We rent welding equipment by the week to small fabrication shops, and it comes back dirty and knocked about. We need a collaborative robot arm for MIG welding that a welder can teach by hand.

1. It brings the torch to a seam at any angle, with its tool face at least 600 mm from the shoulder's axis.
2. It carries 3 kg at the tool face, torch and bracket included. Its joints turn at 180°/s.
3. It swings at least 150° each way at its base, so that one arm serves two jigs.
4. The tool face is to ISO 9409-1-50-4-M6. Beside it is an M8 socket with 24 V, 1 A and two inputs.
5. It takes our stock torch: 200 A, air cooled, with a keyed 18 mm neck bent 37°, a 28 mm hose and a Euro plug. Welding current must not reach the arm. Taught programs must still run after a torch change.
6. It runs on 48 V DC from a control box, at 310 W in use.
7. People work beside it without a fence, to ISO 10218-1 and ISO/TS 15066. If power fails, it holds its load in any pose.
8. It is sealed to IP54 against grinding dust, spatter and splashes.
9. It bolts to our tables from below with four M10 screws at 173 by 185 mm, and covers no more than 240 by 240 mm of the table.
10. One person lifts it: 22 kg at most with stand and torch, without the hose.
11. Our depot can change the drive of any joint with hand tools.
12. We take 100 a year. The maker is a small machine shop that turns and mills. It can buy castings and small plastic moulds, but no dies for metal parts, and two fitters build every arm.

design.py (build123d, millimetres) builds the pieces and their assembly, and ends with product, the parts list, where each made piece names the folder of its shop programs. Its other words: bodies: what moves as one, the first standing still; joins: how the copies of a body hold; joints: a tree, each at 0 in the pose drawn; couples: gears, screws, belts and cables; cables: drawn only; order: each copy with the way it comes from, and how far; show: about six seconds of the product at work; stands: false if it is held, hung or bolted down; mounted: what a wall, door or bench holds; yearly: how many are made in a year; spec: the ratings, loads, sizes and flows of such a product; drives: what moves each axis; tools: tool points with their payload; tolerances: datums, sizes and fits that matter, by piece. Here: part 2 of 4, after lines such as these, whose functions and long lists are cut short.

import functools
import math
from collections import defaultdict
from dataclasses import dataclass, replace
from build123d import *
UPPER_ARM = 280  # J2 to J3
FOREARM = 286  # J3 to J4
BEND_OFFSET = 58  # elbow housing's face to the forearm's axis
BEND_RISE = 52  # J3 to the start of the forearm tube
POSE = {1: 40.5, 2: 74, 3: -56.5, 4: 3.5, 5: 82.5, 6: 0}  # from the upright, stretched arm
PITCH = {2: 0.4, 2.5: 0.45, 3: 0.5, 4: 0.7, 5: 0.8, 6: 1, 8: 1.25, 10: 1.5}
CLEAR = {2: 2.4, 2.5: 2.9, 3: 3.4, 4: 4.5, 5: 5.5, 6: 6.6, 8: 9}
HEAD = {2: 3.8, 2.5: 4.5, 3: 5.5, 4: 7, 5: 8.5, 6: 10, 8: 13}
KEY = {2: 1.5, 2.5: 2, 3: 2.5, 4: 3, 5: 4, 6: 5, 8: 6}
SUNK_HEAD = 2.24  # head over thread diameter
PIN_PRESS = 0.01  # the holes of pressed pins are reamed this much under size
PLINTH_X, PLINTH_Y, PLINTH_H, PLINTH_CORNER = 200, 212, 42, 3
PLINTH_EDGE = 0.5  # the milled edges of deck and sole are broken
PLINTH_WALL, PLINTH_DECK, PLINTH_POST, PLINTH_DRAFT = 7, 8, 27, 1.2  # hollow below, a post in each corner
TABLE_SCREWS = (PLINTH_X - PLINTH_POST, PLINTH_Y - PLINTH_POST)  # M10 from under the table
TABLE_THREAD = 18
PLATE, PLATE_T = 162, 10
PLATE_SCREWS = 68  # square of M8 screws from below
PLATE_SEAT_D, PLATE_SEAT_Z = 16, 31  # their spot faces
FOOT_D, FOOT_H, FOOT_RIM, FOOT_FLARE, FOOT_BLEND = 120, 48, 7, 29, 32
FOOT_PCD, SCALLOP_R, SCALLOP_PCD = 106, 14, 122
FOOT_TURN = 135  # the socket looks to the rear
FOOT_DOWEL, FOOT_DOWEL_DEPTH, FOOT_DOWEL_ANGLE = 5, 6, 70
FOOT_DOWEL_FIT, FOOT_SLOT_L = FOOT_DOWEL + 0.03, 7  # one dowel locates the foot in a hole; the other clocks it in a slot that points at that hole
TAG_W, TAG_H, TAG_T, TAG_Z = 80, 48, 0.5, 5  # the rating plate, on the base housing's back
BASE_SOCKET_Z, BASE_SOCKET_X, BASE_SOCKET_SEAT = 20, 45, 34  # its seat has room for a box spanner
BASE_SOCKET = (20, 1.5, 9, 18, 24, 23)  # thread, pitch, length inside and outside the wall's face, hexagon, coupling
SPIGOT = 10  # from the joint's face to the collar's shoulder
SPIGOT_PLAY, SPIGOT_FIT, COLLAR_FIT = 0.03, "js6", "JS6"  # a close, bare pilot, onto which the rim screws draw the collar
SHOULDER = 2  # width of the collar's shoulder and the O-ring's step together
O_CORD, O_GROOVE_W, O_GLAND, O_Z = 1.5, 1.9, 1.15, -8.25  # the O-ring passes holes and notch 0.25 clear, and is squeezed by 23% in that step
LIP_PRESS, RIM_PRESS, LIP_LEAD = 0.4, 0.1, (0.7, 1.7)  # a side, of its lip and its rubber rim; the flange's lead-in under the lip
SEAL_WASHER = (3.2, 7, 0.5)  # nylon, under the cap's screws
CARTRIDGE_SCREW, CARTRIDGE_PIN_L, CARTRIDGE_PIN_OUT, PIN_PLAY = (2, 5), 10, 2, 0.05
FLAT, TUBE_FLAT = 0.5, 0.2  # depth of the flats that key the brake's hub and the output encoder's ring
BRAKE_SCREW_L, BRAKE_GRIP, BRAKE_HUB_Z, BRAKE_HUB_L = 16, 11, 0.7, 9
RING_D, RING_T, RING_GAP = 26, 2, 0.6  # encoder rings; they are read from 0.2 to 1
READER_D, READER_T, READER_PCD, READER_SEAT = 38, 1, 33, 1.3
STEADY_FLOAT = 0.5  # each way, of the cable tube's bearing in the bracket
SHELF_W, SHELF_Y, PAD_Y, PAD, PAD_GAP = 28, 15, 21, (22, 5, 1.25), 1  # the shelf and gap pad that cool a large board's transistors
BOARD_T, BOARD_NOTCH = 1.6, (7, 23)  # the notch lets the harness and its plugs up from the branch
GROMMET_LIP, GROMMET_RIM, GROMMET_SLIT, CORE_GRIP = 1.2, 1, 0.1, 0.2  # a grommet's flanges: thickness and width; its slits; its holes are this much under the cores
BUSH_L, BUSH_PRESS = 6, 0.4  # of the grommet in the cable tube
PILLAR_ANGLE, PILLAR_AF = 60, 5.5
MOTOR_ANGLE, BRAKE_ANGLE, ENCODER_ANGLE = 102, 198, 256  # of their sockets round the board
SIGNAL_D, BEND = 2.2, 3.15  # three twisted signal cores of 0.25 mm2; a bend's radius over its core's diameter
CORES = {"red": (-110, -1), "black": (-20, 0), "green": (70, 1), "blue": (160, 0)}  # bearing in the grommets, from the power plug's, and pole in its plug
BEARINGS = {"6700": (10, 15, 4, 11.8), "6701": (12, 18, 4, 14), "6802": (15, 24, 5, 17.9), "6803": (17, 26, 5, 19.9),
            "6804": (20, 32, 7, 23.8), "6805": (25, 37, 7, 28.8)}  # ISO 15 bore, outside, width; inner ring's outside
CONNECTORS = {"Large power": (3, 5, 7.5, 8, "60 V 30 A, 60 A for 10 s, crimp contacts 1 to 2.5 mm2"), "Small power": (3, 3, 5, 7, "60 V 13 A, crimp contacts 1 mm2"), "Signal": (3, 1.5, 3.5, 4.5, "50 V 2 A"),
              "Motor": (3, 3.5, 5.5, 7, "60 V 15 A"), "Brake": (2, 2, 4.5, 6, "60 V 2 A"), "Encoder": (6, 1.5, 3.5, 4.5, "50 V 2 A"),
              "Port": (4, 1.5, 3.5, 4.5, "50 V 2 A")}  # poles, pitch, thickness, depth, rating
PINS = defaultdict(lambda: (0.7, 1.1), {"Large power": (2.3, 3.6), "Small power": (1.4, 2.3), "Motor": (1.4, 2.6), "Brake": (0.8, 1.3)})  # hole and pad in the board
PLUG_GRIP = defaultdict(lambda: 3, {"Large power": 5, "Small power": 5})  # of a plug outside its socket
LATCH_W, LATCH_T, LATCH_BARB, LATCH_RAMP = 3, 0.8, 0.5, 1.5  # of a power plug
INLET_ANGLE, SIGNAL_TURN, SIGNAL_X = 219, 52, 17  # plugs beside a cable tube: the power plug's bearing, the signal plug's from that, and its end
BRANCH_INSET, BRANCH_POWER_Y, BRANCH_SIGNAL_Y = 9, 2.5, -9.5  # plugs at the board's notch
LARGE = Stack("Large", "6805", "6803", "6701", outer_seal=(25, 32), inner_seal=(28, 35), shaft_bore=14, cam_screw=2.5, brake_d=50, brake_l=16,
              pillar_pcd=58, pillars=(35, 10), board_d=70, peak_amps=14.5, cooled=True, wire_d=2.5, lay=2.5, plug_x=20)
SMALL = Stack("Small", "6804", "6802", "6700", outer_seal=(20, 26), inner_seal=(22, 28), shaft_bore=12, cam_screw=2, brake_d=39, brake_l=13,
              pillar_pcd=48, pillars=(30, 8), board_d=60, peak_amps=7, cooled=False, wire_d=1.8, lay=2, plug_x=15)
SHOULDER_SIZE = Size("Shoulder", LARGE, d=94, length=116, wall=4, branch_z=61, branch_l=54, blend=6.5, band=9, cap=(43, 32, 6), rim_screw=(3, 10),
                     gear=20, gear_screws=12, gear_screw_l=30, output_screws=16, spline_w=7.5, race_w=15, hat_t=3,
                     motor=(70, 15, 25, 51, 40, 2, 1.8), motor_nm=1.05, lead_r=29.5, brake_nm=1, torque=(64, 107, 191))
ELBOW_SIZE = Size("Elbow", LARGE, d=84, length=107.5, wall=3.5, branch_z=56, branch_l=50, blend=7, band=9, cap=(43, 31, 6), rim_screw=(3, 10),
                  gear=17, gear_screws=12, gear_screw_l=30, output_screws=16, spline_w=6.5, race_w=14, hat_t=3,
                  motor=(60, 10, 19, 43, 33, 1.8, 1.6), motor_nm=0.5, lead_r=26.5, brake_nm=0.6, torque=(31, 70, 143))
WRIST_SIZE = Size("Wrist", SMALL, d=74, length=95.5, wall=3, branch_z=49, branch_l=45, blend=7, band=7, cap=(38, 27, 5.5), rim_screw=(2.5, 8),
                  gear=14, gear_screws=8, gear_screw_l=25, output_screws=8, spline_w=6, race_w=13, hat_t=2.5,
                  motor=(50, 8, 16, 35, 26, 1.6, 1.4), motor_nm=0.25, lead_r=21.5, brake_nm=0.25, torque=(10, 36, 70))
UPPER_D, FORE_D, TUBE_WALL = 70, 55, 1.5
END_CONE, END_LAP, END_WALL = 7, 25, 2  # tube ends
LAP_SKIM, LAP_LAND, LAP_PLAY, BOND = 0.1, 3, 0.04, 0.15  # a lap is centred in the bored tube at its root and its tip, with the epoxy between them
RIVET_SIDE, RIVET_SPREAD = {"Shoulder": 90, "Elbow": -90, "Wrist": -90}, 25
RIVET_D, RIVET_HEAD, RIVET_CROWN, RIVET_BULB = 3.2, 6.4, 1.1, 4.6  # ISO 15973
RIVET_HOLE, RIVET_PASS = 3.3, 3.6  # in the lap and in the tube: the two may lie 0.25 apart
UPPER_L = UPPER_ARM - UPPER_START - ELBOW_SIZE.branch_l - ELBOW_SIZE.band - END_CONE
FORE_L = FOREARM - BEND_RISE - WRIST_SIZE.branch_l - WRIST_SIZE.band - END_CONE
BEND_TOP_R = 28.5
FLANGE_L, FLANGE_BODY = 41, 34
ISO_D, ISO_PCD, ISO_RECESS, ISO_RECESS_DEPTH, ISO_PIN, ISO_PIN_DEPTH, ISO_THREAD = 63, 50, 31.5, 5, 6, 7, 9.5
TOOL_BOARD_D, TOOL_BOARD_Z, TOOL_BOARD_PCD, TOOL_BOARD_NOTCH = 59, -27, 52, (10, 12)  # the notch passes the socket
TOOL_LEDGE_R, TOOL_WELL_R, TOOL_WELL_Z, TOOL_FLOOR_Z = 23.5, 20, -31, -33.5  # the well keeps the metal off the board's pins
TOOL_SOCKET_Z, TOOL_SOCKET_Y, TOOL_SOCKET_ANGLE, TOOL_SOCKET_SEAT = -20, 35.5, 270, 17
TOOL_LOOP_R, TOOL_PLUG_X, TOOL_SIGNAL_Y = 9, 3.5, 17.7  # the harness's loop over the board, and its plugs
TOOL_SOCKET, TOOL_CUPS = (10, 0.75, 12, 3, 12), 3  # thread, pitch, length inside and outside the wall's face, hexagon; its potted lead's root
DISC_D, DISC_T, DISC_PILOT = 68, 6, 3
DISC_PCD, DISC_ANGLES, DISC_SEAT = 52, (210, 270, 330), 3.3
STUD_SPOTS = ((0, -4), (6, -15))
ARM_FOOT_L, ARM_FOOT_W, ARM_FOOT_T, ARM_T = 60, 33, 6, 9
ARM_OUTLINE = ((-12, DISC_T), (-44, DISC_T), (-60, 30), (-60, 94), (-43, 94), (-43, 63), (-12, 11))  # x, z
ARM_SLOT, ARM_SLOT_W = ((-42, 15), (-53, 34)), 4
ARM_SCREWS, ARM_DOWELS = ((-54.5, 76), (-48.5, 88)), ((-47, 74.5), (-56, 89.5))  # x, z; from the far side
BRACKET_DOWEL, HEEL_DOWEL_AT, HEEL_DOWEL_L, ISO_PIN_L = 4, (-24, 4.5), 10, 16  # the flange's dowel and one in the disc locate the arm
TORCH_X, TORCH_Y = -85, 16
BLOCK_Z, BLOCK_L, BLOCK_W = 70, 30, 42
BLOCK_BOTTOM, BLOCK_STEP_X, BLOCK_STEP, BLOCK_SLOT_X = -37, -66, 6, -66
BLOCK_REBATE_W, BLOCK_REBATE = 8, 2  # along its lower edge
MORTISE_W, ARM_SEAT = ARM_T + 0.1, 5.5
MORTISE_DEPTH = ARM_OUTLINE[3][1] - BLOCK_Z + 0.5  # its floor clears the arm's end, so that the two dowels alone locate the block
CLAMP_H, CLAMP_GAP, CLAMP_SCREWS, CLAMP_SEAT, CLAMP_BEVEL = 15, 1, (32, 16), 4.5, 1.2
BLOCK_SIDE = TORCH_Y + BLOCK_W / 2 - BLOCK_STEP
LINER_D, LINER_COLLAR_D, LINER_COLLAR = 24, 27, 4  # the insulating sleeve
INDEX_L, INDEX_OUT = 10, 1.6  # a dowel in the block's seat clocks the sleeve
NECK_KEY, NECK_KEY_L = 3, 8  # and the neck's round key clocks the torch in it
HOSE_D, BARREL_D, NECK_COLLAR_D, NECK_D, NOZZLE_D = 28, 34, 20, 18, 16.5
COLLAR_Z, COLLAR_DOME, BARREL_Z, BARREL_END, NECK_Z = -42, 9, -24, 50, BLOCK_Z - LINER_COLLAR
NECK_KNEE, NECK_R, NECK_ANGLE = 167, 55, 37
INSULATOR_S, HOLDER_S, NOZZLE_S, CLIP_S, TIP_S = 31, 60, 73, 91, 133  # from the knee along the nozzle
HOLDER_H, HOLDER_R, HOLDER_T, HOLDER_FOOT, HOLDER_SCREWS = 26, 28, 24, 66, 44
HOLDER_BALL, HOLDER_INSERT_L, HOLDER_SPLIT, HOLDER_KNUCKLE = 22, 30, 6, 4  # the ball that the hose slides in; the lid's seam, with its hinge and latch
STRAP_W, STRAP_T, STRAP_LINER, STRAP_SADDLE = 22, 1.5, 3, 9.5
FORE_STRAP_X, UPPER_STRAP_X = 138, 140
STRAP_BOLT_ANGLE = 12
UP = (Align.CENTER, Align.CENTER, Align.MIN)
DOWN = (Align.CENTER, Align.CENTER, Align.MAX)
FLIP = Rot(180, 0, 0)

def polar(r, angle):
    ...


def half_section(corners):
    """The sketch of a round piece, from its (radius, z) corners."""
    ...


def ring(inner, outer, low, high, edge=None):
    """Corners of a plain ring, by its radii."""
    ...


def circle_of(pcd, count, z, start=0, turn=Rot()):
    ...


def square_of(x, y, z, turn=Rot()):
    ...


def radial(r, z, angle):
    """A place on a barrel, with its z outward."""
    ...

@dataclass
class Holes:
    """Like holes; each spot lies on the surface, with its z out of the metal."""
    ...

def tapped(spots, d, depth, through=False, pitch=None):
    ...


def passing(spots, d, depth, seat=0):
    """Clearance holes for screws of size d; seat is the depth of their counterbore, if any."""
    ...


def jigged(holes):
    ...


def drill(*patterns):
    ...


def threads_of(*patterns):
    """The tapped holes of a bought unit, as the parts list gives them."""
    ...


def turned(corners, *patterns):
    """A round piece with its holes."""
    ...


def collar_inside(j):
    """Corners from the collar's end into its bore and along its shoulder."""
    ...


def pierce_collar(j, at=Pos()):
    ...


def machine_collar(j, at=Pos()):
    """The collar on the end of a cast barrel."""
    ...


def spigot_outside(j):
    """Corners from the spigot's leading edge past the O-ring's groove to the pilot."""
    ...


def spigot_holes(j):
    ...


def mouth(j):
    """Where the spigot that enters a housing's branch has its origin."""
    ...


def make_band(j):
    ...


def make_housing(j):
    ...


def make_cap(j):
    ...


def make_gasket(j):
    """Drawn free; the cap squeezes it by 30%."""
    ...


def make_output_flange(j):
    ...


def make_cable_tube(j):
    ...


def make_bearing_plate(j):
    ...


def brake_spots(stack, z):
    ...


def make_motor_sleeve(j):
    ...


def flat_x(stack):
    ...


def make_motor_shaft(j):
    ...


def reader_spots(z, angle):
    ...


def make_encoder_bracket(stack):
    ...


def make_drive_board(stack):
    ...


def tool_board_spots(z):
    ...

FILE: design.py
def make_brake_armature(j):
    return turned(ring(BEARINGS[j.stack.rear][0] / 2 + 3, j.stack.brake_d / 2, 3.5, 5.5), Holes(brake_spots(j.stack, 5.5), 4.8, 2, True))


def make_brake_disc(j):
    with BuildPart() as disc:
        with BuildSketch(Plane.XY.offset(1.5)):
            Circle(j.stack.brake_pcd / 2 - 2.8)
            RegularPolygon(BEARINGS[j.stack.rear][0] / 2 + 2.52, 6, mode=Mode.SUBTRACT)
        extrude(amount=2)
    return disc.part


def make_brake_hub(stack):
    """It is keyed and bonded on the motor shaft; the disc floats on its hexagon."""
    bore = BEARINGS[stack.rear][0] / 2
    with BuildPart() as hub:
        with BuildSketch():
            RegularPolygon(bore + 2.5, 6)
            Circle(bore, mode=Mode.SUBTRACT)
            with Locations((flat_x(stack) + 0.03, 0)):
                Rectangle(FLAT, 6, align=(Align.MIN, Align.CENTER))
        extrude(amount=BRAKE_HUB_L)
    return hub.part


def make_motor_ring(stack):
    return turned(ring(stack.ring_bore / 2, RING_D / 2, 0, RING_T, 0.3))


def make_output_ring(stack):
    """Its hub stops on the inner ring of the cable tube's bearing."""
    bore, hub = stack.tube_end / 2, -RING_GAP - READER_T - STEADY_FLOAT
    with BuildPart() as code_ring:
        revolve(half_section([(bore, hub, 0.3), (bore + 0.85, hub), (bore + 0.85, 0), (RING_D / 2, 0, 0.3), (RING_D / 2, RING_T, 0.3), (bore, RING_T)]), Axis.Z)
        with Locations((bore - TUBE_FLAT + 0.01, 0, 0)):
            Box(1, 5, RING_T, align=(Align.MIN, Align.CENTER, Align.MIN))
    return code_ring.part


def make_encoder_reader():
    return turned(ring(7.2, READER_D / 2, 0, READER_T), passing(reader_spots(READER_T, 0), 2, READER_T))


def pillar_thread(length):
    return Holes([Pos(0, 0, length)], 3, 6, True, thread=PITCH[3])


def make_pillar(length, stud):
    with BuildPart() as pillar:
        with BuildSketch():
            RegularPolygon(PILLAR_AF / 2, 6, major_radius=False, rotation=30)
        extrude(amount=length)
        Cylinder(1.5, stud, align=DOWN)
        drill(pillar_thread(length))
    return pillar.part


def connector_sizes(kind):
    poles, pitch, thick, depth, _ = CONNECTORS[kind]
    return poles * pitch + 1.5, thick, depth


def plug_end(kind):
    """From a socket's back to the end of its plug."""
    return CONNECTORS[kind][3] + PLUG_GRIP[kind]


def plug_block(kind, less, length, mode=Mode.ADD):
    wide, thick, _ = connector_sizes(kind)
    Box(thick - less, wide - less, length, align=UP, mode=mode)


def contacts(kind, play=0):
    """The row of pins in a power socket."""
    poles, pitch, _, depth, _ = CONNECTORS[kind]
    return [Pos(0, (k - (poles - 1) / 2) * pitch) * Solid.make_cylinder(PINS[kind][0] / 2 - 0.1 + play, depth - 1 + play) for k in range(poles)]


def latch(corners):
    """A part of a power connector's latch, from its (x, z) corners."""
    return Pos(0, -LATCH_W / 2) * Solid.extrude(half_section(corners), (0, LATCH_W, 0))


def make_socket(kind):
    """Its mouth looks along z; a rib keys the plug."""
    wide, thick, depth = connector_sizes(kind)
    with BuildPart() as socket:
        Box(thick, wide, depth, align=UP)
        with Locations((0, 0, 1.5)):
            plug_block(kind, 1.2, depth, Mode.SUBTRACT)
        with Locations((thick / 2 - 0.6, 0, 0)):
            Box(1, 0.8, depth, align=UP)
        if "power" in kind:
            add([*contacts(kind), latch([(thick / 2, depth), (thick / 2, depth - LATCH_RAMP), (thick / 2 + LATCH_BARB, depth - LATCH_RAMP)])])
    return socket.part


def make_plug(kind):
    """A power plug is wider than a cable tube: its crimp contacts are threaded bare, and then clicked into it."""
    _, thick, depth = connector_sizes(kind)
    hook, arm, catch, end = thick / 2 + 0.1, thick / 2 + 0.1 + LATCH_BARB, depth - LATCH_RAMP - 0.05, plug_end(kind)
    with BuildPart() as plug:
        with Locations((0, 0, 1.5)):
            plug_block(kind, 1.3, depth - 1.5)
        with Locations((thick / 2 - 0.6, 0, 0)):
            Box(1.2, 1, depth, align=UP, mode=Mode.SUBTRACT)
        with Locations((0, 0, depth)):
            plug_block(kind, 0.4, PLUG_GRIP[kind])
        if "power" in kind:
            add(contacts(kind, 0.02), mode=Mode.SUBTRACT)
            add(latch([(0, end), (0, end - 1.2), (arm, end - 1.2), (arm, catch), (hook, catch), (arm, catch - LATCH_RAMP), (arm + LATCH_T, catch - LATCH_RAMP), (arm + LATCH_T, end)]))
    return plug.part


def core_d(stack, core):
    return SIGNAL_D if core == "blue" else stack.wire_d


def pierce_grommet(stack):
    """A tight hole for each core, and the slit by which it is laid in."""
    for core, (bearing, _) in CORES.items():
        with PolarLocations(stack.lay, 1, bearing):
            Cylinder((core_d(stack, core) - CORE_GRIP) / 2, 3 * BUSH_L, mode=Mode.SUBTRACT)
            Box(stack.tube_end, GROMMET_SLIT, 3 * BUSH_L, align=(Align.MIN, Align.CENTER, Align.CENTER), mode=Mode.SUBTRACT)


def make_board_grommet(stack):
    """It anchors the harness on the housing's side of a joint."""
    with BuildPart() as grommet:
        for z, height, rim in ((-GROMMET_LIP, GROMMET_LIP, GROMMET_RIM), (0, BOARD_T, RIM_PRESS), (BOARD_T, GROMMET_LIP, GROMMET_RIM)):
            with BuildSketch(Plane.XY.offset(z)):
                SlotOverall(*[size + 2 * rim for size in stack.board_slot])
            extrude(amount=height)
        pierce_grommet(stack)
    return grommet.part


def make_tube_grommet(stack):
    """Drawn free. It anchors the harness on the output's side, and covers the cable tube's edge."""
    r, head = (stack.tube_bore + BUSH_PRESS) / 2, stack.tube_end / 2 + GROMMET_RIM
    with BuildPart() as grommet:
        revolve(half_section([(0, -GROMMET_LIP), (head, -GROMMET_LIP, 0.4), (head, 0), (r, 0), (r, BUSH_L, 0.6), (0, BUSH_L)]), Axis.Z)
        pierce_grommet(stack)
    return grommet.part


def make_tool_socket():
    """IEC 61076-2-104 M8 A, female, front mount; its face on the wall is z = 0."""
    d, _, inside, outside, hexagon = TOOL_SOCKET
    with BuildPart() as socket:
        with BuildSketch():
            RegularPolygon(hexagon / 2, 6, major_radius=False)
            Circle(4, mode=Mode.SUBTRACT)
        extrude(amount=outside)
        revolve(half_section([(0, -inside - TOOL_CUPS), (2.7, -inside - TOOL_CUPS), (2.7, -inside), (d / 2, -inside, 0.5), (d / 2, 0), (4, 0), (4, outside - 7),
                              (2.7, outside - 7), (2.7, outside - 0.5), (0, outside - 0.5)]), Axis.Z)
        drill(Holes(circle_of(3.4, 4, outside - 0.5, 45), 1, 5))
    return socket.part


def make_base_socket():
    """It screws into the foot; its face on the wall is z = 0."""
    d, _, inside, outside, hexagon, coupling = BASE_SOCKET
    with BuildPart() as socket:
        with BuildSketch():
            RegularPolygon(hexagon / 2, 6, major_radius=False)
        extrude(amount=4)
        revolve(half_section([(0, -inside), (d / 2, -inside, 0.5), (d / 2, 0), (coupling / 2, 0), (coupling / 2, outside, 0.5), (0.45 * d, outside), (0.45 * d, outside - 2), (0, outside - 2)]), Axis.Z)
        drill(Holes(circle_of(0.42 * d, 3, outside - 2), 2.5, 4), Holes(circle_of(0.5 * d, 3, outside - 2, 60), 1, 4))
    return socket.part


def make_o_ring(bore):
    with BuildPart() as seal:
        Torus(bore / 2 + O_CORD / 2, O_CORD / 2)
    return seal.part


def make_thermal_pad():
    """Drawn free; the board squeezes it by a fifth."""
    with BuildPart() as pad:
        Box(*PAD, align=UP)
    return pad.part


def make_sealing_washer():
    bore, outside, thickness = SEAL_WASHER
    return turned(ring(bore / 2, outside / 2, 0, thickness))


# ================================================================== screws and pins
def make_screw(standard, d, length):
    r, tip = d / 2, [(0, -length), (d / 2, -length, 0.1 * d)]
    head = {"ISO4762": [(r, 0), (HEAD[d] / 2, 0), (HEAD[d] / 2, d, 0.1 * d), (0, d)],
            "ISO7380": [(r, 0), (0.95 * d, 0), (0.95 * d, 0.1 * d), (0.8 * d, 0.3 * d), (0.4 * d, 0.55 * d), (0, 0.55 * d)],
            "ISO10642": [(r, r - SUNK_HEAD * r), (SUNK_HEAD * r, 0), (0, 0)],
            "ISO4017": [(r, 0), (0, 0)]}[standard]
    with BuildPart() as screw:
        revolve(half_section(tip + head), Axis.Z)
        with BuildSketch(Plane.XY.offset(head[-1][1])):
            RegularPolygon({"ISO4762": KEY[d], "ISO4017": HEAD[d]}.get(standard, 0.62 * d) / 2, 6, major_radius=False)
        if standard == "ISO4017":
            extrude(amount=2 * d / 3)
        else:
            extrude(amount=-0.4 * d, mode=Mode.SUBTRACT)
    return screw.part


def make_dowel(d, length):
    return turned([(0, 0), (d / 2 + 0.005, 0, 0.3), (d / 2 + 0.005, length, 0.3), (0, length)])


def make_rivet(grip):
    """Closed at its blind end, and drawn set."""
    r, head, bulb, end = RIVET_D / 2, RIVET_HEAD / 2, RIVET_BULB / 2, -grip - RIVET_D
    return turned([(0, end), (r, end), (bulb, -grip - r), (bulb, -grip - 0.5), (r, -grip), (r, 0), (head, 0), (head, RIVET_CROWN / 3), (r, RIVET_CROWN), (r / 2, RIVET_CROWN), (r / 2, 0), (0, 0)])


# ================================================================== stand
def plinth_hollow_outline(z):
    """Between walls and corner posts, at height z."""
    lean = z * math.tan(math.radians(PLINTH_DRAFT + 0.5))
    with BuildSketch(Plane.XY.offset(z)) as outline:
        Rectangle(PLINTH_X - 2 * (PLINTH_WALL + lean), PLINTH_Y - 2 * (PLINTH_POST + lean))
        Rectangle(PLINTH_X - 2 * (PLINTH_POST + lean), PLINTH_Y - 2 * (PLINTH_WALL + lean))
        fillet(outline.vertices(), 8)
    return outline.sketch


def plinth_outline(z):
    """Round the drafted walls, at height z."""
    lean = (PLINTH_H - z) * math.tan(math.radians(PLINTH_DRAFT))
    with BuildSketch(Plane.XY.offset(z)) as outline:
        RectangleRounded(PLINTH_X - 2 * lean, PLINTH_Y - 2 * lean, PLINTH_CORNER - lean)
    return outline.sketch


def plinth_body(stock=0):
    """The cast box, with stock above and below."""
    deck, levels = plinth_outline(PLINTH_H + stock), [plinth_hollow_outline(z) for z in (-4, PLINTH_H - PLINTH_DECK)]
    with BuildPart() as hollow:
        loft(levels, ruled=True)
        with Locations(*square_of(PLATE_SCREWS, PLATE_SCREWS, PLATE_SEAT_Z - 1.5)):
            Cone(11, 15, PLINTH_H - PLATE_SEAT_Z, align=UP, mode=Mode.SUBTRACT)
        fillet(hollow.edges().group_by(Axis.Z)[-1], 3)
    with BuildPart() as box:
        extrude(deck, -PLINTH_H - 2 * stock, taper=PLINTH_DRAFT)
        add(hollow.part, mode=Mode.SUBTRACT)
    return box.part


def plinth_holes():
    return [Holes(square_of(PLATE_SCREWS, PLATE_SCREWS, PLATE_SEAT_Z - 1.5, FLIP), CLEAR[8], PLINTH_H - PLATE_SEAT_Z + 1.5, True, seat=(PLATE_SEAT_D, 1.5)),
            tapped(square_of(*TABLE_SCREWS, 0, FLIP), 10, TABLE_THREAD)]


def make_plinth():
    box = plinth_body()
    with BuildPart() as plinth:
        add(box)
        sole, *_, deck = plinth.faces().sort_by(Axis.Z)
        chamfer(sole.outer_wire().edges() + deck.outer_wire().edges(), PLINTH_EDGE)
        drill(*plinth_holes())
    return plinth.part


def foot_screw_spots(z):
    return circle_of(FOOT_PCD, 4, z, 45)


def foot_dowel_spots(z, turn=Rot()):
    return circle_of(FOOT_PCD, 2, z, FOOT_DOWEL_ANGLE, turn)


def plate_holes():
    turn = Rot(0, 0, FOOT_TURN)
    return [tapped(square_of(PLATE_SCREWS, PLATE_SCREWS, PLATE_T), 8, PLATE_T, True), tapped([turn * s for s in foot_screw_spots(PLATE_T)], 6, PLATE_T, True),
            Holes([turn * s for s in foot_dowel_spots(PLATE_T)], FOOT_DOWEL - PIN_PRESS, PLATE_T, True, reamed=True)]


def plate_outline():
    with BuildSketch() as outline:
        RectangleRounded(PLATE, PLATE, 2)
    return outline.sketch


def make_mounting_plate():
    outline = plate_outline()
    with BuildPart() as plate:
        extrude(outline, PLATE_T)
        drill(*plate_holes())
    return plate.part


def foot_section():
    j = SHOULDER_SIZE
    collar = [(r, z + FOOT_H, *edge) for r, z, *edge in [(j.branch_r, -j.band), (j.collar_r, -j.band), *collar_inside(j)]]
    return [(j.pilot_r - SHOULDER, 0, 0.5), (FOOT_D / 2, 0, 0.5), (FOOT_D / 2, FOOT_RIM), (j.branch_r, FOOT_FLARE), *collar]


def scallop_spots():
    return circle_of(SCALLOP_PCD, 4, FOOT_RIM, 45)


def foot_slot_at():
    return foot_dowel_spots(0, Rot(0, 0, FOOT_DOWEL_ANGLE))[1]


def foot_holes():
    return [passing(foot_screw_spots(FOOT_RIM), 6, FOOT_RIM), Holes(foot_dowel_spots(0, FLIP)[:1], FOOT_DOWEL_FIT, FOOT_DOWEL_DEPTH, reamed=True),
            tapped([radial(BASE_SOCKET_X, BASE_SOCKET_Z, 0)], BASE_SOCKET[0], 7, True, BASE_SOCKET[1])]


def make_foot():
    with BuildPart() as foot:
        revolve(half_section(foot_section()), Axis.Z)
        fillet(foot.edges().filter_by(GeomType.CIRCLE).filter_by_position(Axis.Z, FOOT_FLARE - 0.1, FOOT_FLARE + 0.1), FOOT_BLEND)
        with Locations(*scallop_spots()):
            Cylinder(SCALLOP_R, FOOT_H, align=UP, mode=Mode.SUBTRACT)
        with Locations(radial(BASE_SOCKET_X, BASE_SOCKET_Z, 0)):
            Cylinder(BASE_SOCKET_SEAT / 2, FOOT_D / 4, align=UP, mode=Mode.SUBTRACT)
        with BuildSketch(foot_slot_at()):
            SlotOverall(FOOT_SLOT_L, FOOT_DOWEL_FIT)
        extrude(amount=FOOT_DOWEL_DEPTH, mode=Mode.SUBTRACT)
        drill(*foot_holes())
        pierce_collar(SHOULDER_SIZE, Pos(0, 0, FOOT_H))
    return foot.part


def tag_angle():
    return math.degrees(TAG_W / (SHOULDER_SIZE.r + TAG_T / 2))


def make_rating_plate():
    r = SHOULDER_SIZE.r
    with BuildPart() as plate:
        revolve(Rot(0, 0, 180 - tag_angle() / 2) * half_section(ring(r, r + TAG_T, 0, TAG_H)), Axis.Z, tag_angle())
    return plate.part


# ================================================================== arms
def lap_r(tube_d):
    return tube_d / 2 - TUBE_WALL + LAP_SKIM - LAP_PLAY / 2


def lap_outside(tube_d, z):
    """Corners from a lap's shoulder, at z, to its tip."""
    r = lap_r(tube_d)
    return [(r + BOND, z), (r + BOND, z + LAP_LAND), (r, z + LAP_LAND + BOND), (r, z + END_LAP, 0.6)]


def rivet_spots(j, r, z):
    return [radial(r, z + END_LAP / 2, RIVET_SIDE[j.name] + k * RIVET_SPREAD) for k in (-1, 1)]


def tube_end_section(j, tube_d):
    r, wide = j.pilot_r - SPIGOT_PLAY / 2, tube_d / 2 - TUBE_WALL - END_WALL
    bore = min(wide, j.pilot_r - j.rim_screw[1])
    step = [(wide, 3), (bore, -1)] if bore < wide else []
    return [(bore, -SPIGOT, 1), *spigot_outside(j), (r, -0.3), (j.collar_r, -0.3), (j.collar_r, 0.5), (tube_d / 2, END_CONE), *lap_outside(tube_d, END_CONE), (wide, END_CONE + END_LAP, 0.4), *step]


def tube_end_holes(j, tube_d):
    return [*spigot_holes(j), Holes(rivet_spots(j, lap_r(tube_d), END_CONE), RIVET_HOLE, END_WALL + 1, True)]


def make_tube_end(j, tube_d):
    return turned(tube_end_section(j, tube_d), *tube_end_holes(j, tube_d))


def arm_tube_section(d, length):
    r, land = d / 2 - TUBE_WALL + LAP_SKIM, END_LAP - LAP_LAND - 0.5
    bore = [(r - LAP_SKIM, END_LAP + 1), (r, END_LAP + 0.5), (r, land), (r + BOND, land - 0.5), (r + BOND, 0, 0.3), (d / 2, 0)]
    return bore + [(radius, length - z, *edge) for radius, z, *edge in bore[::-1]]


def arm_tube_holes(j, d, length):
    return Holes(rivet_spots(j, d / 2, 0) + rivet_spots(j, d / 2, length - END_LAP), RIVET_PASS, TUBE_WALL + 0.5, True)


def make_arm_tube(j, d, length):
    return turned(arm_tube_section(d, length), arm_tube_holes(j, d, length))


def bend_body(wall=0):
    """The elbow bend: round sections between an inner and an outer quarter ellipse."""
    j, sections = ELBOW_SIZE, []
    for angle in range(0, 91, 15):
        c, s = polar(1, angle)
        inner, outer = [Vector(BEND_RISE - (BEND_RISE + side * j.r) * c, 0, -j.band - (BEND_OFFSET - j.band + side * BEND_TOP_R) * s) for side in (-1, 1)]
        across = inner - outer
        sections.append(Wire.make_circle(across.length / 2 - wall, Plane((inner + outer) / 2, x_dir=across, z_dir=Vector(0, 1, 0).cross(across))))
    return Solid.make_loft(sections)


BEND_TOP = Pos(BEND_RISE, 0, -BEND_OFFSET) * Rot(0, 90, 0)
BEND_LAP_R, BEND_BORE_R = lap_r(FORE_D), 22.5
END_RIVET, BEND_RIVET = (9.5, TUBE_WALL + END_WALL), (11, FORE_D / 2 - BEND_BORE_R)  # length and grip


def bend_room(stock=0, past=1):
    j = ELBOW_SIZE
    throat = j.pilot_r - SHOULDER - stock
    with BuildPart() as room:
        add(bend_body(j.wall))
        revolve(half_section([(0, 0), (j.r + 4, 0), (j.r + 4, -SPIGOT - j.wall - 10), (throat + stock, -SPIGOT - j.wall), (0, -SPIGOT - j.wall)]), Axis.Z, mode=Mode.SUBTRACT)  # metal behind the collar
        revolve(BEND_TOP * half_section([(0, 1), (j.r, 1), (j.r, -12), (BEND_TOP_R + 2, -12), (BEND_BORE_R, -3), (0, -3)]), Axis(BEND_TOP), mode=Mode.SUBTRACT)  # and under the lap
        with Locations((0, 0, past)):
            Cylinder(throat, SPIGOT + j.wall + past, align=DOWN)
        with Locations(BEND_TOP * Pos(0, 0, -3)):
            Cylinder(BEND_BORE_R, END_LAP + 3 + past, align=UP)
    return room.part


def bend_holes():
    return Holes([BEND_TOP * s for s in rivet_spots(WRIST_SIZE, BEND_LAP_R, 0)], RIVET_HOLE, 4.5, True)


def make_elbow_bend():
    room = bend_room()
    with BuildPart() as bend:
        add(bend_body())
        revolve(BEND_TOP * half_section([(0, 0), *lap_outside(FORE_D, 0), (0, END_LAP)]), Axis(BEND_TOP))
        add(room, mode=Mode.SUBTRACT)
        machine_collar(ELBOW_SIZE)
        drill(bend_holes())
    return bend.part


# ================================================================== tool flange and torch bracket
TOOL_FACE = Pos(0, 0, -FLANGE_L) * FLIP


def tool_flange_section():
    j = WRIST_SIZE
    recess = ISO_RECESS_DEPTH - FLANGE_L
    return [(0, recess), (ISO_RECESS / 2, recess), (ISO_RECESS / 2, -FLANGE_L, 0.5), (ISO_D / 2, -FLANGE_L, 0.5), (ISO_D / 2, -FLANGE_BODY), (j.branch_r, -FLANGE_BODY, 1.5),
            (j.branch_r, -j.band), (j.collar_r, -j.band), *collar_inside(j), (j.pilot_r - SHOULDER, TOOL_BOARD_Z),
            (TOOL_LEDGE_R, TOOL_BOARD_Z), (TOOL_WELL_R, TOOL_WELL_Z), (TOOL_WELL_R, TOOL_FLOOR_Z), (0, TOOL_FLOOR_Z)]


def disc_screw_spots(z):
    return [Pos(*polar(DISC_PCD / 2, a), z) for a in DISC_ANGLES]


def bolt_spots(z):
    return circle_of(ISO_PCD, 4, z, 45)[:2]


def tool_pin_spot(z):
    return Pos(0, ISO_PCD / 2, z)


def tool_flange_holes():
    return [tapped([TOOL_FACE * s for s in circle_of(ISO_PCD, 4, 0, 45)], 6, ISO_THREAD), tapped([TOOL_FACE * s for s in disc_screw_spots(0)], 3, 6.5),
            Holes([TOOL_FACE * tool_pin_spot(0)], ISO_PIN, ISO_PIN_DEPTH, reamed=True), jigged(tapped(tool_board_spots(TOOL_BOARD_Z), 2.5, 5.5)),
            tapped([radial(TOOL_SOCKET_Y, TOOL_SOCKET_Z, TOOL_SOCKET_ANGLE)], TOOL_SOCKET[0], 6.5, True, TOOL_SOCKET[1])]


def make_tool_flange():
    with BuildPart() as flange:
        revolve(half_section(tool_flange_section()), Axis.Z)
        with Locations(radial(TOOL_SOCKET_Y, TOOL_SOCKET_Z, TOOL_SOCKET_ANGLE)):
            Cylinder(TOOL_SOCKET_SEAT / 2, 3, align=UP, mode=Mode.SUBTRACT)
        drill(*tool_flange_holes())
        pierce_collar(WRIST_SIZE)
    return flange.part


def bracket_disc_section():
    pilot = ISO_RECESS / 2 - 0.015
    return [(0, -DISC_PILOT), (pilot, -DISC_PILOT, 0.5), (pilot, 0), (DISC_D / 2, 0, 0.5), (DISC_D / 2, DISC_T, 0.8), (0, DISC_T)]


def bracket_disc_holes():
    return [passing(disc_screw_spots(DISC_T), 3, DISC_T, DISC_SEAT), passing(bolt_spots(DISC_T), 6, DISC_T),
            Holes([tool_pin_spot(DISC_T)], ISO_PIN + 0.03, DISC_T, True, reamed=True), tapped([Pos(x, y, DISC_T) for x, y in STUD_SPOTS], 4, DISC_T + DISC_PILOT, True),
            Holes([Pos(*HEEL_DOWEL_AT, DISC_T)], BRACKET_DOWEL - PIN_PRESS, DISC_T, True, reamed=True)]


def make_bracket_disc():
    return turned(bracket_disc_section(), *bracket_disc_holes())


def bracket_arm_outline():
    """Seen along y: x across, z up."""
    with BuildSketch() as outline:
        Polygon(*ARM_OUTLINE[::-1], align=None)
        with Locations((0, DISC_T)):
            Rectangle(ARM_FOOT_L, ARM_FOOT_T, align=(Align.CENTER, Align.MIN))
        fillet([outline.vertices().sort_by_distance(ARM_OUTLINE[k])[0] for k in (-1, -2)], 7)
    return outline.sketch


def arm_spots(places, y):
    return [Pos(x, y, z) * Rot(-90, 0, 0) for x, z in places]


def bracket_arm_holes():
    return [tapped([s * FLIP for s in arm_spots(ARM_SCREWS, 0)], 5, ARM_T, True), Holes([s * FLIP for s in arm_spots(ARM_DOWELS, 0)], BRACKET_DOWEL - PIN_PRESS, ARM_T, True, reamed=True),
            passing([s * FLIP for s in bolt_spots(DISC_T)], 6, ARM_FOOT_T), Holes([tool_pin_spot(DISC_T) * FLIP], ISO_PIN + 0.03, ISO_PIN_L - ISO_PIN_DEPTH - DISC_T + 0.4, reamed=True),
            Holes([Pos(*HEEL_DOWEL_AT, DISC_T) * FLIP], BRACKET_DOWEL + 0.03, HEEL_DOWEL_L - DISC_T + 1, reamed=True)]


def make_bracket_arm():
    outline = bracket_arm_outline()
    with BuildPart() as arm:
        extrude(Plane.XZ * outline, ARM_T, dir=(0, 1, 0))
        with Locations((0, 0, DISC_T)):
            Box(ARM_FOOT_L, ARM_FOOT_W, ARM_FOOT_T, align=(Align.CENTER, Align.MIN, Align.MIN))
        with BuildSketch(Plane.XZ):
            SlotCenterPoint((Vector(ARM_SLOT[0]) + Vector(ARM_SLOT[1])) / 2, ARM_SLOT[1], ARM_SLOT_W)
        extrude(amount=-ARM_T, mode=Mode.SUBTRACT)
        drill(*bracket_arm_holes())
    return arm.part


TORCH_SEAT = Pos(TORCH_X, TORCH_Y, BLOCK_Z + BLOCK_L / 2) * Rot(0, -90, 0)  # z looks out through the clamp's cap


def clamp_spots(height):
    return [TORCH_SEAT * s for s in square_of(*CLAMP_SCREWS[::-1], height)]

def torch_block_outline():
    near, far, top = TORCH_Y - BLOCK_W / 2, TORCH_Y + BLOCK_W / 2, TORCH_X + CLAMP_GAP / 2
    rebate, step = (BLOCK_BOTTOM - BLOCK_REBATE, near + BLOCK_REBATE_W), (BLOCK_STEP_X + 4, BLOCK_SIDE)
    with BuildSketch() as outline:
        Polygon((top, near), (rebate[0], near), rebate, (BLOCK_BOTTOM, rebate[1] + 2 * BLOCK_REBATE), (BLOCK_BOTTOM, BLOCK_SIDE), step, (BLOCK_STEP_X - 2, far), (top, far), align=None)
        fillet([outline.vertices().sort_by_distance(corner)[0] for corner in (rebate, step)], 7)
        chamfer([outline.vertices().sort_by_distance((BLOCK_BOTTOM, y))[0] for y in (near, BLOCK_SIDE)], 1)
        with Locations((TORCH_X, TORCH_Y)):
            Circle(LINER_D / 2, mode=Mode.SUBTRACT)
    return outline.sketch


def index_spot(r):
    """On the floor of the block's seat, r from the torch's axis."""
    return TORCH_SEAT * Pos(0, 0, -r)


def torch_block_holes():
    cheek = BLOCK_SIDE - ARM_T
    return [tapped(clamp_spots(-CLAMP_GAP / 2), 4, 10.5), Holes([index_spot(LINER_D / 2 - INDEX_OUT)], BRACKET_DOWEL - PIN_PRESS, INDEX_L, reamed=True),
            passing(arm_spots(ARM_SCREWS, BLOCK_SIDE), 5, cheek, ARM_SEAT), Holes(arm_spots(ARM_DOWELS, BLOCK_SIDE), BRACKET_DOWEL + 0.02, cheek, True, reamed=True)]


def make_torch_block():
    outline = torch_block_outline()
    with BuildPart() as block:
        extrude(Pos(0, 0, BLOCK_Z) * outline, BLOCK_L)
        with BuildSketch(Plane.XY.offset(BLOCK_Z)), Locations((BLOCK_BOTTOM, ARM_T - MORTISE_W / 2)):
            SlotOverall(2 * (BLOCK_BOTTOM - BLOCK_SLOT_X), MORTISE_W)  # mortise for the arm
        extrude(amount=MORTISE_DEPTH, mode=Mode.SUBTRACT)
        drill(*torch_block_holes())
    return block.part


def clamp_cap_outline():
    with BuildSketch() as outline:
        with Locations((TORCH_X - CLAMP_H, TORCH_Y)):
            Rectangle(CLAMP_H - CLAMP_GAP / 2, BLOCK_W, align=(Align.MIN, Align.CENTER))
        chamfer(outline.vertices().group_by(Axis.X)[0], CLAMP_BEVEL)
        with Locations((TORCH_X, TORCH_Y)):
            Circle(LINER_D / 2, mode=Mode.SUBTRACT)
    return outline.sketch


def clamp_cap_holes():
    return passing(clamp_spots(CLAMP_H), 4, CLAMP_H - CLAMP_GAP / 2, CLAMP_SEAT)


def make_clamp_cap():
    outline = clamp_cap_outline()
    with BuildPart() as cap:
        extrude(Pos(0, 0, BLOCK_Z) * outline, BLOCK_L)
        drill(clamp_cap_holes())
    return cap.part


def insulating_sleeve_section():
    """Closed all round; its collars make the way from the live neck to the block 7 long."""
    bore, seat, collar, end = NECK_D / 2 + 0.02, LINER_D / 2, LINER_COLLAR_D / 2, BLOCK_L + LINER_COLLAR
    return [(bore, -LINER_COLLAR, 0.4), (collar, -LINER_COLLAR, 0.4), (collar, -0.05), (seat, -0.05), (seat, BLOCK_L + 0.05), (collar, BLOCK_L + 0.05), (collar, end, 0.4), (bore, end, 0.4)]


def insulating_sleeve_holes():
    return [Holes([Pos(NECK_D / 2, 0, BLOCK_L + LINER_COLLAR)], NECK_KEY, NECK_KEY_L + 0.5), Holes([radial(LINER_D / 2, BLOCK_L / 2, 180)], BRACKET_DOWEL, INDEX_OUT + 0.2)]


def make_insulating_sleeve():
    return turned(insulating_sleeve_section(), *insulating_sleeve_holes())


# ================================================================== torch, on its barrel's axis
KNEE = Pos(0, 0, NECK_KNEE) * Rot(0, NECK_ANGLE, 0)


def make_torch_collar():
    r = BARREL_D / 2 + 0.5
    with BuildPart() as collar:
        with BuildSketch(Plane.XZ):
            with BuildLine():
                Polyline((HOSE_D / 2 + 0.5, COLLAR_Z), (5, COLLAR_Z), (5, BARREL_Z), (r, BARREL_Z), (r, COLLAR_Z + COLLAR_DOME))
                TangentArc((r, COLLAR_Z + COLLAR_DOME), (HOSE_D / 2 + 0.5, COLLAR_Z), tangent=(0, -1))
            make_face()
        revolve(axis=Axis.Z)
    return collar.part


def make_torch_barrel():
    """A seam parts its sleeve from the neck's nut."""
    return turned([(5, BARREL_Z), (BARREL_D / 2, BARREL_Z, 0.5), (BARREL_D / 2, BARREL_END, 1.5), (14, BARREL_END), (14, BARREL_END + 1), (15, BARREL_END + 1), (15, NECK_Z, 1), (5, NECK_Z)])


def make_torch_neck():
    collar = BLOCK_Z + BLOCK_L + LINER_COLLAR
    with BuildPart() as neck:
        with BuildLine() as path:
            FilletPolyline((0, 0, NECK_Z), KNEE.position, (KNEE * Pos(0, 0, INSULATOR_S)).position, radius=NECK_R)
        with BuildSketch(Plane.XY.offset(NECK_Z)):
            Circle(NECK_D / 2)
            Circle(5, mode=Mode.SUBTRACT)
        sweep(path=path.line)
        revolve(half_section(ring(6, NECK_COLLAR_D / 2, collar, collar + 1.5)), Axis.Z)
        with Locations((-NECK_D / 2, 0, collar)):
            Cylinder((NECK_KEY - PIN_PLAY) / 2, NECK_KEY_L, align=DOWN)
    return neck.part


def make_torch_insulator():
    return turned([(5, INSULATOR_S), (NECK_D / 2, INSULATOR_S), (NOZZLE_D / 2, HOLDER_S), (5, HOLDER_S)])


def make_tip_holder():
    return turned([(2, HOLDER_S), (8, HOLDER_S), (8, NOZZLE_S), (6.5, NOZZLE_S), (6.5, CLIP_S + 10), (4.5, CLIP_S + 10), (4.5, TIP_S - 24), (2, TIP_S - 24)],
                  Holes([radial(4.5, CLIP_S + 14, a) for a in range(0, 360, 90)], 2, 3))


def make_contact_tip():
    return turned([(0.55, TIP_S - 24), (3.5, TIP_S - 24), (3.5, TIP_S - 6), (2, TIP_S + 1), (0.55, TIP_S + 1)])


def make_gas_nozzle():
    r = NOZZLE_D / 2
    with BuildPart() as nozzle:
        revolve(half_section([(6.5, NOZZLE_S), (r, NOZZLE_S), (r, CLIP_S), (r - 0.6, CLIP_S), (r - 0.6, CLIP_S + 10), (r, CLIP_S + 10), (r, TIP_S, 0.5), (6.5, TIP_S)]), Axis.Z)
        with Locations(Rot(0, 0, -15) * Pos(7, 0, CLIP_S - 1)):
            Box(6, 6, 12, align=(Align.MIN, Align.CENTER, Align.MIN))  # lug of the nozzle's clip
    return nozzle.part


def make_torch_plug():
    return turned([(0, 0), (HOSE_D / 2, 0), (17, 35), (17, 55), (21, 55, 1), (21, 75, 1), (6, 75), (6, 90), (0, 90)])


# ================================================================== hose holders: z along the tube, the holder toward x
def make_strap_liner(tube_d):
    return turned(ring(tube_d / 2, tube_d / 2 + STRAP_LINER, -STRAP_W / 2, STRAP_W / 2))


def holder_spots(x):
    return [Pos(x, y, 0) * Rot(0, 90, 0) for y in (-HOLDER_SCREWS / 2, HOLDER_SCREWS / 2)]


def strap_holes(tube_d):
    return tapped(holder_spots(tube_d / 2 + STRAP_SADDLE), 4, 5, True)


def make_strap(tube_d):
    """A bolt clamp: band, two trunnions, the draw bolt, and a saddle welded opposite them."""
    r = tube_d / 2 + STRAP_LINER
    lock = Rot(0, 0, STRAP_BOLT_ANGLE) * Pos(-r, 0, 0)
    with BuildPart() as strap:
        revolve(half_section(ring(r, r + STRAP_T, -STRAP_W / 2, STRAP_W / 2)), Axis.Z)
        with Locations(lock):
            Box(6, 4, STRAP_W, mode=Mode.SUBTRACT)
        with Locations(lock * Pos(-5, -10, 0), lock * Pos(-5, 10, 0)):
            Cylinder(6, STRAP_W)
        with Locations(lock * Pos(-5, -34, 0) * Rot(-90, 0, 0)):
            Cylinder(3, 62, align=UP)
        with Locations(lock * Pos(-5, 15, 0) * Rot(-90, 0, 0)):
            Cylinder(4.5, 12, align=UP)
        with Locations((r + 0.5, 0, 0)):
            Box(2, 16, 12, align=(Align.MIN, Align.CENTER, Align.CENTER))
        with Locations((tube_d / 2 + STRAP_SADDLE, 0, 0)):
            Box(5, HOLDER_SCREWS + 9, 12, align=(Align.MAX, Align.CENTER, Align.CENTER))
        drill(strap_holes(tube_d))
    return strap.part


def make_hose_holder():
    """Origin on the hose's axis."""
    knuckles = [(HOLDER_SPLIT, side * (HOLDER_R - HOLDER_KNUCKLE / 2)) for side in (-1, 1)]
    with BuildPart() as holder:
        with BuildSketch():
            Circle(HOLDER_R)
            Rectangle(HOLDER_H, 2 * HOLDER_R, align=(Align.MAX, Align.CENTER))
            Polygon((-HOLDER_H, -HOLDER_FOOT / 2), (-HOLDER_H / 2, -HOLDER_R), (-HOLDER_H / 2, HOLDER_R), (-HOLDER_H, HOLDER_FOOT / 2), align=None)
            with Locations((-HOLDER_H, 0)):
                Rectangle(5, HOLDER_FOOT, align=(Align.MAX, Align.CENTER), mode=Mode.SUBTRACT)
            with Locations(*knuckles):
                Circle(HOLDER_KNUCKLE)
        extrude(amount=HOLDER_T / 2, both=True)
        for side in (Plane.XY.offset(HOLDER_T / 2), Plane.XY.offset(-HOLDER_T / 2)):
            with BuildSketch(side):
                with Locations((HOLDER_SPLIT, 0)):
                    Rectangle(0.6, HOLDER_FOOT)  # the lid's seam
                with Locations(*knuckles):
                    Circle(HOLDER_KNUCKLE / 2)  # its pins
            extrude(amount=1, both=True, mode=Mode.SUBTRACT)
            with Locations(side):
                Cylinder(HOLDER_BALL - 1.5, 6, mode=Mode.SUBTRACT)  # the gap round the ball
        add(Solid.make_sphere(HOLDER_BALL) & Solid.make_cylinder(HOLDER_R, HOLDER_INSERT_L, Plane.XY.offset(-HOLDER_INSERT_L / 2)))
        Cylinder(HOSE_D / 2 + 1, HOLDER_INSERT_L, mode=Mode.SUBTRACT)
        drill(passing(holder_spots(HOLDER_R), 4, HOLDER_R + HOLDER_H, HOLDER_R + HOLDER_H - 5))
    return holder.part


# ================================================================== the made pieces that come in sizes
def make_shoulder_housing():
    return make_housing(SHOULDER_SIZE)


def make_elbow_housing():
    return make_housing(ELBOW_SIZE)


def make_wrist_housing():
    return make_housing(WRIST_SIZE)


def make_shoulder_cap():
    return make_cap(SHOULDER_SIZE)


def make_elbow_cap():
    return make_cap(ELBOW_SIZE)


def make_wrist_cap():
    return make_cap(WRIST_SIZE)


def make_shoulder_cap_gasket():
    return make_gasket(SHOULDER_SIZE)


def make_elbow_cap_gasket():
    return make_gasket(ELBOW_SIZE)


def make_wrist_cap_gasket():
    return make_gasket(WRIST_SIZE)


def make_shoulder_band():
    return make_band(SHOULDER_SIZE)


def make_elbow_band():
    return make_band(ELBOW_SIZE)


def make_wrist_band():
    return make_band(WRIST_SIZE)


def make_shoulder_output_flange():
    return make_output_flange(SHOULDER_SIZE)


def make_elbow_output_flange():
    return make_output_flange(ELBOW_SIZE)


def make_wrist_output_flange():
    return make_output_flange(WRIST_SIZE)


def make_shoulder_cable_tube():
    return make_cable_tube(SHOULDER_SIZE)


def make_elbow_cable_tube():
    return make_cable_tube(ELBOW_SIZE)


def make_wrist_cable_tube():
    return make_cable_tube(WRIST_SIZE)


def make_shoulder_bearing_plate():
    return make_bearing_plate(SHOULDER_SIZE)


def make_elbow_bearing_plate():
    return make_bearing_plate(ELBOW_SIZE)


def make_wrist_bearing_plate():
    return make_bearing_plate(WRIST_SIZE)


def make_shoulder_motor_sleeve():
    return make_motor_sleeve(SHOULDER_SIZE)


def make_elbow_motor_sleeve():
    return make_motor_sleeve(ELBOW_SIZE)


def make_wrist_motor_sleeve():
    return make_motor_sleeve(WRIST_SIZE)


def make_shoulder_motor_shaft():
    return make_motor_shaft(SHOULDER_SIZE)


def make_elbow_motor_shaft():
    return make_motor_shaft(ELBOW_SIZE)


def make_wrist_motor_shaft():
    return make_motor_shaft(WRIST_SIZE)


def make_shoulder_tube_end():
    return make_tube_end(SHOULDER_SIZE, UPPER_D)


def make_elbow_tube_end():
    return make_tube_end(ELBOW_SIZE, UPPER_D)


def make_wrist_tube_end():
    return make_tube_end(WRIST_SIZE, FORE_D)


def make_large_encoder_bracket():
    return make_encoder_bracket(LARGE)


def make_small_encoder_bracket():
    return make_encoder_bracket(SMALL)


def make_large_drive_board():
    return make_drive_board(LARGE)


def make_small_drive_board():
    return make_drive_board(SMALL)


def make_upper_arm_tube():
    return make_arm_tube(SHOULDER_SIZE, UPPER_D, UPPER_L)


def make_forearm_tube():
    return make_arm_tube(WRIST_SIZE, FORE_D, FORE_L)


# ================================================================== where everything stands
FOOT_AT = Pos(0, 0, PLINTH_H + PLATE_T) * Rot(0, 0, FOOT_TURN)
CASE, OUT = {}, {}  # of each joint: its housing, and its output flange
OUT[1] = FOOT_AT * Pos(0, 0, FOOT_H)
CASE[1] = OUT[1] * Rot(0, 0, POSE[1] - FOOT_TURN)
OUT[2] = CASE[1] * mouth(SHOULDER_SIZE)
CASE[2] = OUT[2] * Rot(0, 0, 180 + POSE[2])
CASE[3] = CASE[2] * Pos(UPPER_ARM, 0, SHOULDER_SIZE.branch_z - ELBOW_SIZE.branch_z) * Rot(0, 0, 180)
OUT[3] = CASE[3] * Rot(0, 0, 180 + POSE[3])
CASE[4] = OUT[3] * Pos(FOREARM, 0, WRIST_SIZE.branch_z - BEND_OFFSET) * Rot(0, 180, 0)
OUT[4] = CASE[4] * Rot(0, 0, 180 + POSE[4])
CASE[5] = OUT[4] * mouth(WRIST_SIZE).inverse()
OUT[5] = CASE[5] * Rot(0, 0, 180 + POSE[5])
CASE[6] = OUT[5] * mouth(WRIST_SIZE).inverse()
OUT[6] = CASE[6] * Rot(0, 0, POSE[6])
TOOL_AT = OUT[6] * TOOL_FACE
TORCH_AT = TOOL_AT * Pos(TORCH_X, TORCH_Y, 0)
UPPER_STRAP_AT = CASE[2] * Location(Plane((UPPER_STRAP_X, 0, SHOULDER_SIZE.branch_z), x_dir=(0, -1, 0), z_dir=(-1, 0, 0)))
FORE_STRAP_AT = OUT[3] * Location(Plane((FORE_STRAP_X, 0, -BEND_OFFSET), x_dir=(0, -1, 0), z_dir=(-1, 0, 0)))
BASE_SOCKET_AT = FOOT_AT * radial(BASE_SOCKET_X, BASE_SOCKET_Z, 0)
TOOL_SOCKET_AT = OUT[6] * radial(TOOL_SOCKET_Y, TOOL_SOCKET_Z, TOOL_SOCKET_ANGLE)
TORCH_PLUG_AT = Pos(-330, 291, 21) * Rot(0, -90, 0)

AXES = {1: "base", 2: "shoulder", 3: "elbow", 4: "wrist 1", 5: "wrist 2", 6: "wrist 3"}
LINKS = ["frame", "turret", "upper arm", "forearm", "first wrist link", "second wrist link", "tool"]
CASE_LINK = {n: LINKS[n if n < 3 else n - 1] for n in AXES}  # the first two housings turn on their outputs
OUT_LINK = {n: LINKS[n - 1 if n < 3 else n] for n in AXES}

# ================================================================== parts list
YELLOW, BLACK, CHARCOAL, SILVER = "#f5a800 paint", "#1d1d1f paint", "#38383b paint", "aluminium"
AL, STRONG_AL = "aluminium 6061-T6", "aluminium 7075-T6"
TORCH = "MIG machine torch 200 A, air cooled, 37 degree keyed neck, with hose and Euro plug"
PIECES, PLACES, BODIES, JOINS = {}, defaultdict(list), {link: [] for link in LINKS}, []


def made(name, material, finish, **more):
    PIECES[name] = {"folder": name.lower().replace(" ", "_"), "material": material, "finish": finish, **more}
    return name


def bought(name, unit, material=None, finish=None, grams=None, **more):
    PIECES[name] = {key: value for key, value in dict(bought=unit, material=material, finish=finish, grams=grams, **more).items() if value}
    return name


def screw(standard, d, length, finish=None):
    kind = {"ISO4762": "Cap screw", "ISO7380": "Button screw", "ISO10642": "Sunk screw", "ISO4017": "Hex bolt"}[standard]
    return bought(f"{kind} M{d}x{length}", f"{standard} M{d}x{length}", finish=finish)


def dowel(d, length):
    return bought(f"Dowel {d}x{length}", f"ISO2338 {d}x{length}")


def o_ring(j):
    return bought(f"{j.name} O-ring", f"ORING {j.o_ring_bore:g}x{O_CORD}")


def pillar(length, stud):
    male = {"male": True, "d": 3, "pitch": PITCH[3], "from": [0, 0, 0], "to": [0, 0, -stud]}
    return bought(f"Pillar {length}+{stud}", f"hexagon pillar M3 x {length} + {stud}, male and female, aluminium", AL, SILVER, round(0.07 * length, 1), threads=[male, *threads_of(pillar_thread(length))])


def panel_socket(name, unit, d, pitch, inside, grams):
    return bought(name, unit, "brass, nickel plated", "nickel", grams, threads=[{"male": True, "d": d, "pitch": pitch, "from": [0, 0, 0], "to": [0, 0, -inside]}])


def fit(piece, body, at, spots=(Pos(),)):
    """Places copies of a piece and gives their names."""
    names = []
    for spot in spots:
        PLACES[piece].append(at * spot)
        names.append(f"{piece}-{len(PLACES[piece])}")
    BODIES.setdefault(body, []).extend(names)
    return names


def join(copies, other, how):
    JOINS.extend([copy, other[0], how] for copy in copies)


def way(at, local=(0, 0, 1)):
    return ((at * Pos(*local)).position - at.position).normalized()


def put(copies, at=None, travel=0, local=(0, 0, 1)):
    """A step of the assembly: the copies come along z of `at`, from behind if travel is negative."""
    return {"put": copies, "from": way(at, local) * math.copysign(1, travel), "travel": abs(travel)} if travel else {"put": copies}


def aside(name, steps, at, travel):
    """A group that is built on the bench and then brought in."""
    return [{"group": name, "steps": steps}, put(["@" + name], at, travel)]


def z_at(z):
    return [Pos(0, 0, z)]


def fit_bearing(number, at, z, turning, standing, clearance=""):
    unit = "ball bearing {} 2Z{}, {} x {} x {}".format(number, clearance and f" {clearance}", *BEARINGS[number]), "bearing steel", "bright steel"
    entry = unit if clearance else (f"BEARING {number}",) if number > "6800" else (*unit, 1.2)
    inner, outer = [bought(f"Bearing {number} {ring_name} ring", *entry) for ring_name in ("inner", "outer")]
    return fit(inner, turning, at, z_at(z)), fit(outer, standing, at, z_at(z))


def fit_connectors(sockets, body, at, board):
    """Gives the steps that solder the sockets to a board, and those that push the plugs of the finished leads into them."""
    soldering, plugging = [], []
    for kind, spot in sockets.values():
        poles, pitch, thick, depth, rating = CONNECTORS[kind]
        unit = f"keyed, latching wire-to-board connector, {poles} poles, pitch {pitch}, {rating}"
        socket, plug = [fit(bought(f"{kind} {half}", unit, "PA6-GF30 V0", finish, {"Large power": 2, "Small power": 1}.get(kind, 0.4)), body, at, [spot]) for half, finish in (("socket", "white plastic"), ("plug", "black plastic"))]
        join(socket, board, "solder")
        if "power" in kind:
            join(plug, socket, "snap")
        on_top, outward = spot.position.Z > 0, way(at, (spot.position.X, spot.position.Y, 0))
        over_rim = [outward * (thick - 0.2), way(at) * 5] if kind == "Motor" else []
        soldering.append(put(socket, at, 15 if on_top else -15))
        plugging.append({"put": plug, "path": [way(at * spot) * (depth - 1.3), *over_rim, (way(at) if on_top else outward) * 30]})
    return soldering, plugging


def lying_socket(kind, end):
    """On a board's top; its plug looks along -x and ends at x = end."""
    return Pos(end + plug_end(kind), 0, BOARD_T + CONNECTORS[kind][2] / 2) * Rot(0, -90, 0)


def socket_spots(stack):
    """On the drive board. The harness's sockets are on the cap's side; the others hang where the housing's rim is low.
    The wrists are fed from their branches, so that socket is a large one: it lies ahead of the board's fuse."""
    tube = {use: (kind, Rot(0, 0, INLET_ANGLE + turn) * lying_socket(kind, end))
            for use, kind, turn, end in (("tube power", f"{stack.name} power", 0, stack.plug_x), ("tube signal", "Signal", SIGNAL_TURN, SIGNAL_X))}
    branch = {use: (kind, Pos(0, y) * Rot(0, 0, 180) * lying_socket(kind, BRANCH_INSET - stack.board_d / 2))
              for use, kind, y in (("branch power", "Large power", BRANCH_POWER_Y), ("branch signal", "Signal", BRANCH_SIGNAL_Y))}
    under = {kind.lower(): (kind, Rot(0, 0, angle) * Pos(stack.socket_r, 0, 0) * Rot(0, 180, 0)) for kind, angle in (("Motor", MOTOR_ANGLE), ("Brake", BRAKE_ANGLE))}
    lying = Location(Plane((stack.socket_r - 1, 0, -CONNECTORS["Encoder"][2] / 2), x_dir=(0, 0, 1), z_dir=(0, -1, 0)))
    return {**tube, **branch, **under, "encoder": ("Encoder", Rot(0, 0, ENCODER_ANGLE) * lying)}


PORT_AT = Pos(-15, 2) * Rot(0, 0, 90)  # end of the plug on the tool socket's lead
TOOL_PLUGS_AT = Rot(0, 0, INLET_ANGLE + 90)
TOOL_SOCKETS = {"power": ("Small power", TOOL_PLUGS_AT * Pos(0, TOOL_LOOP_R) * lying_socket("Small power", TOOL_PLUG_X)),
                "signal": ("Signal", TOOL_PLUGS_AT * Pos(0, TOOL_SIGNAL_Y) * lying_socket("Signal", TOOL_PLUG_X)), "port": ("Port", PORT_AT * lying_socket("Port", 0))}


def lay_at(n, share=0):
    """How the cores lie in a cable tube, from the board (0) to the output (1). They are straight in the middle of the joint's travel."""
    return CASE[n] * Rot(0, 0, INLET_ANGLE + share * (POSE[n] if n > 2 else -POSE[n]))
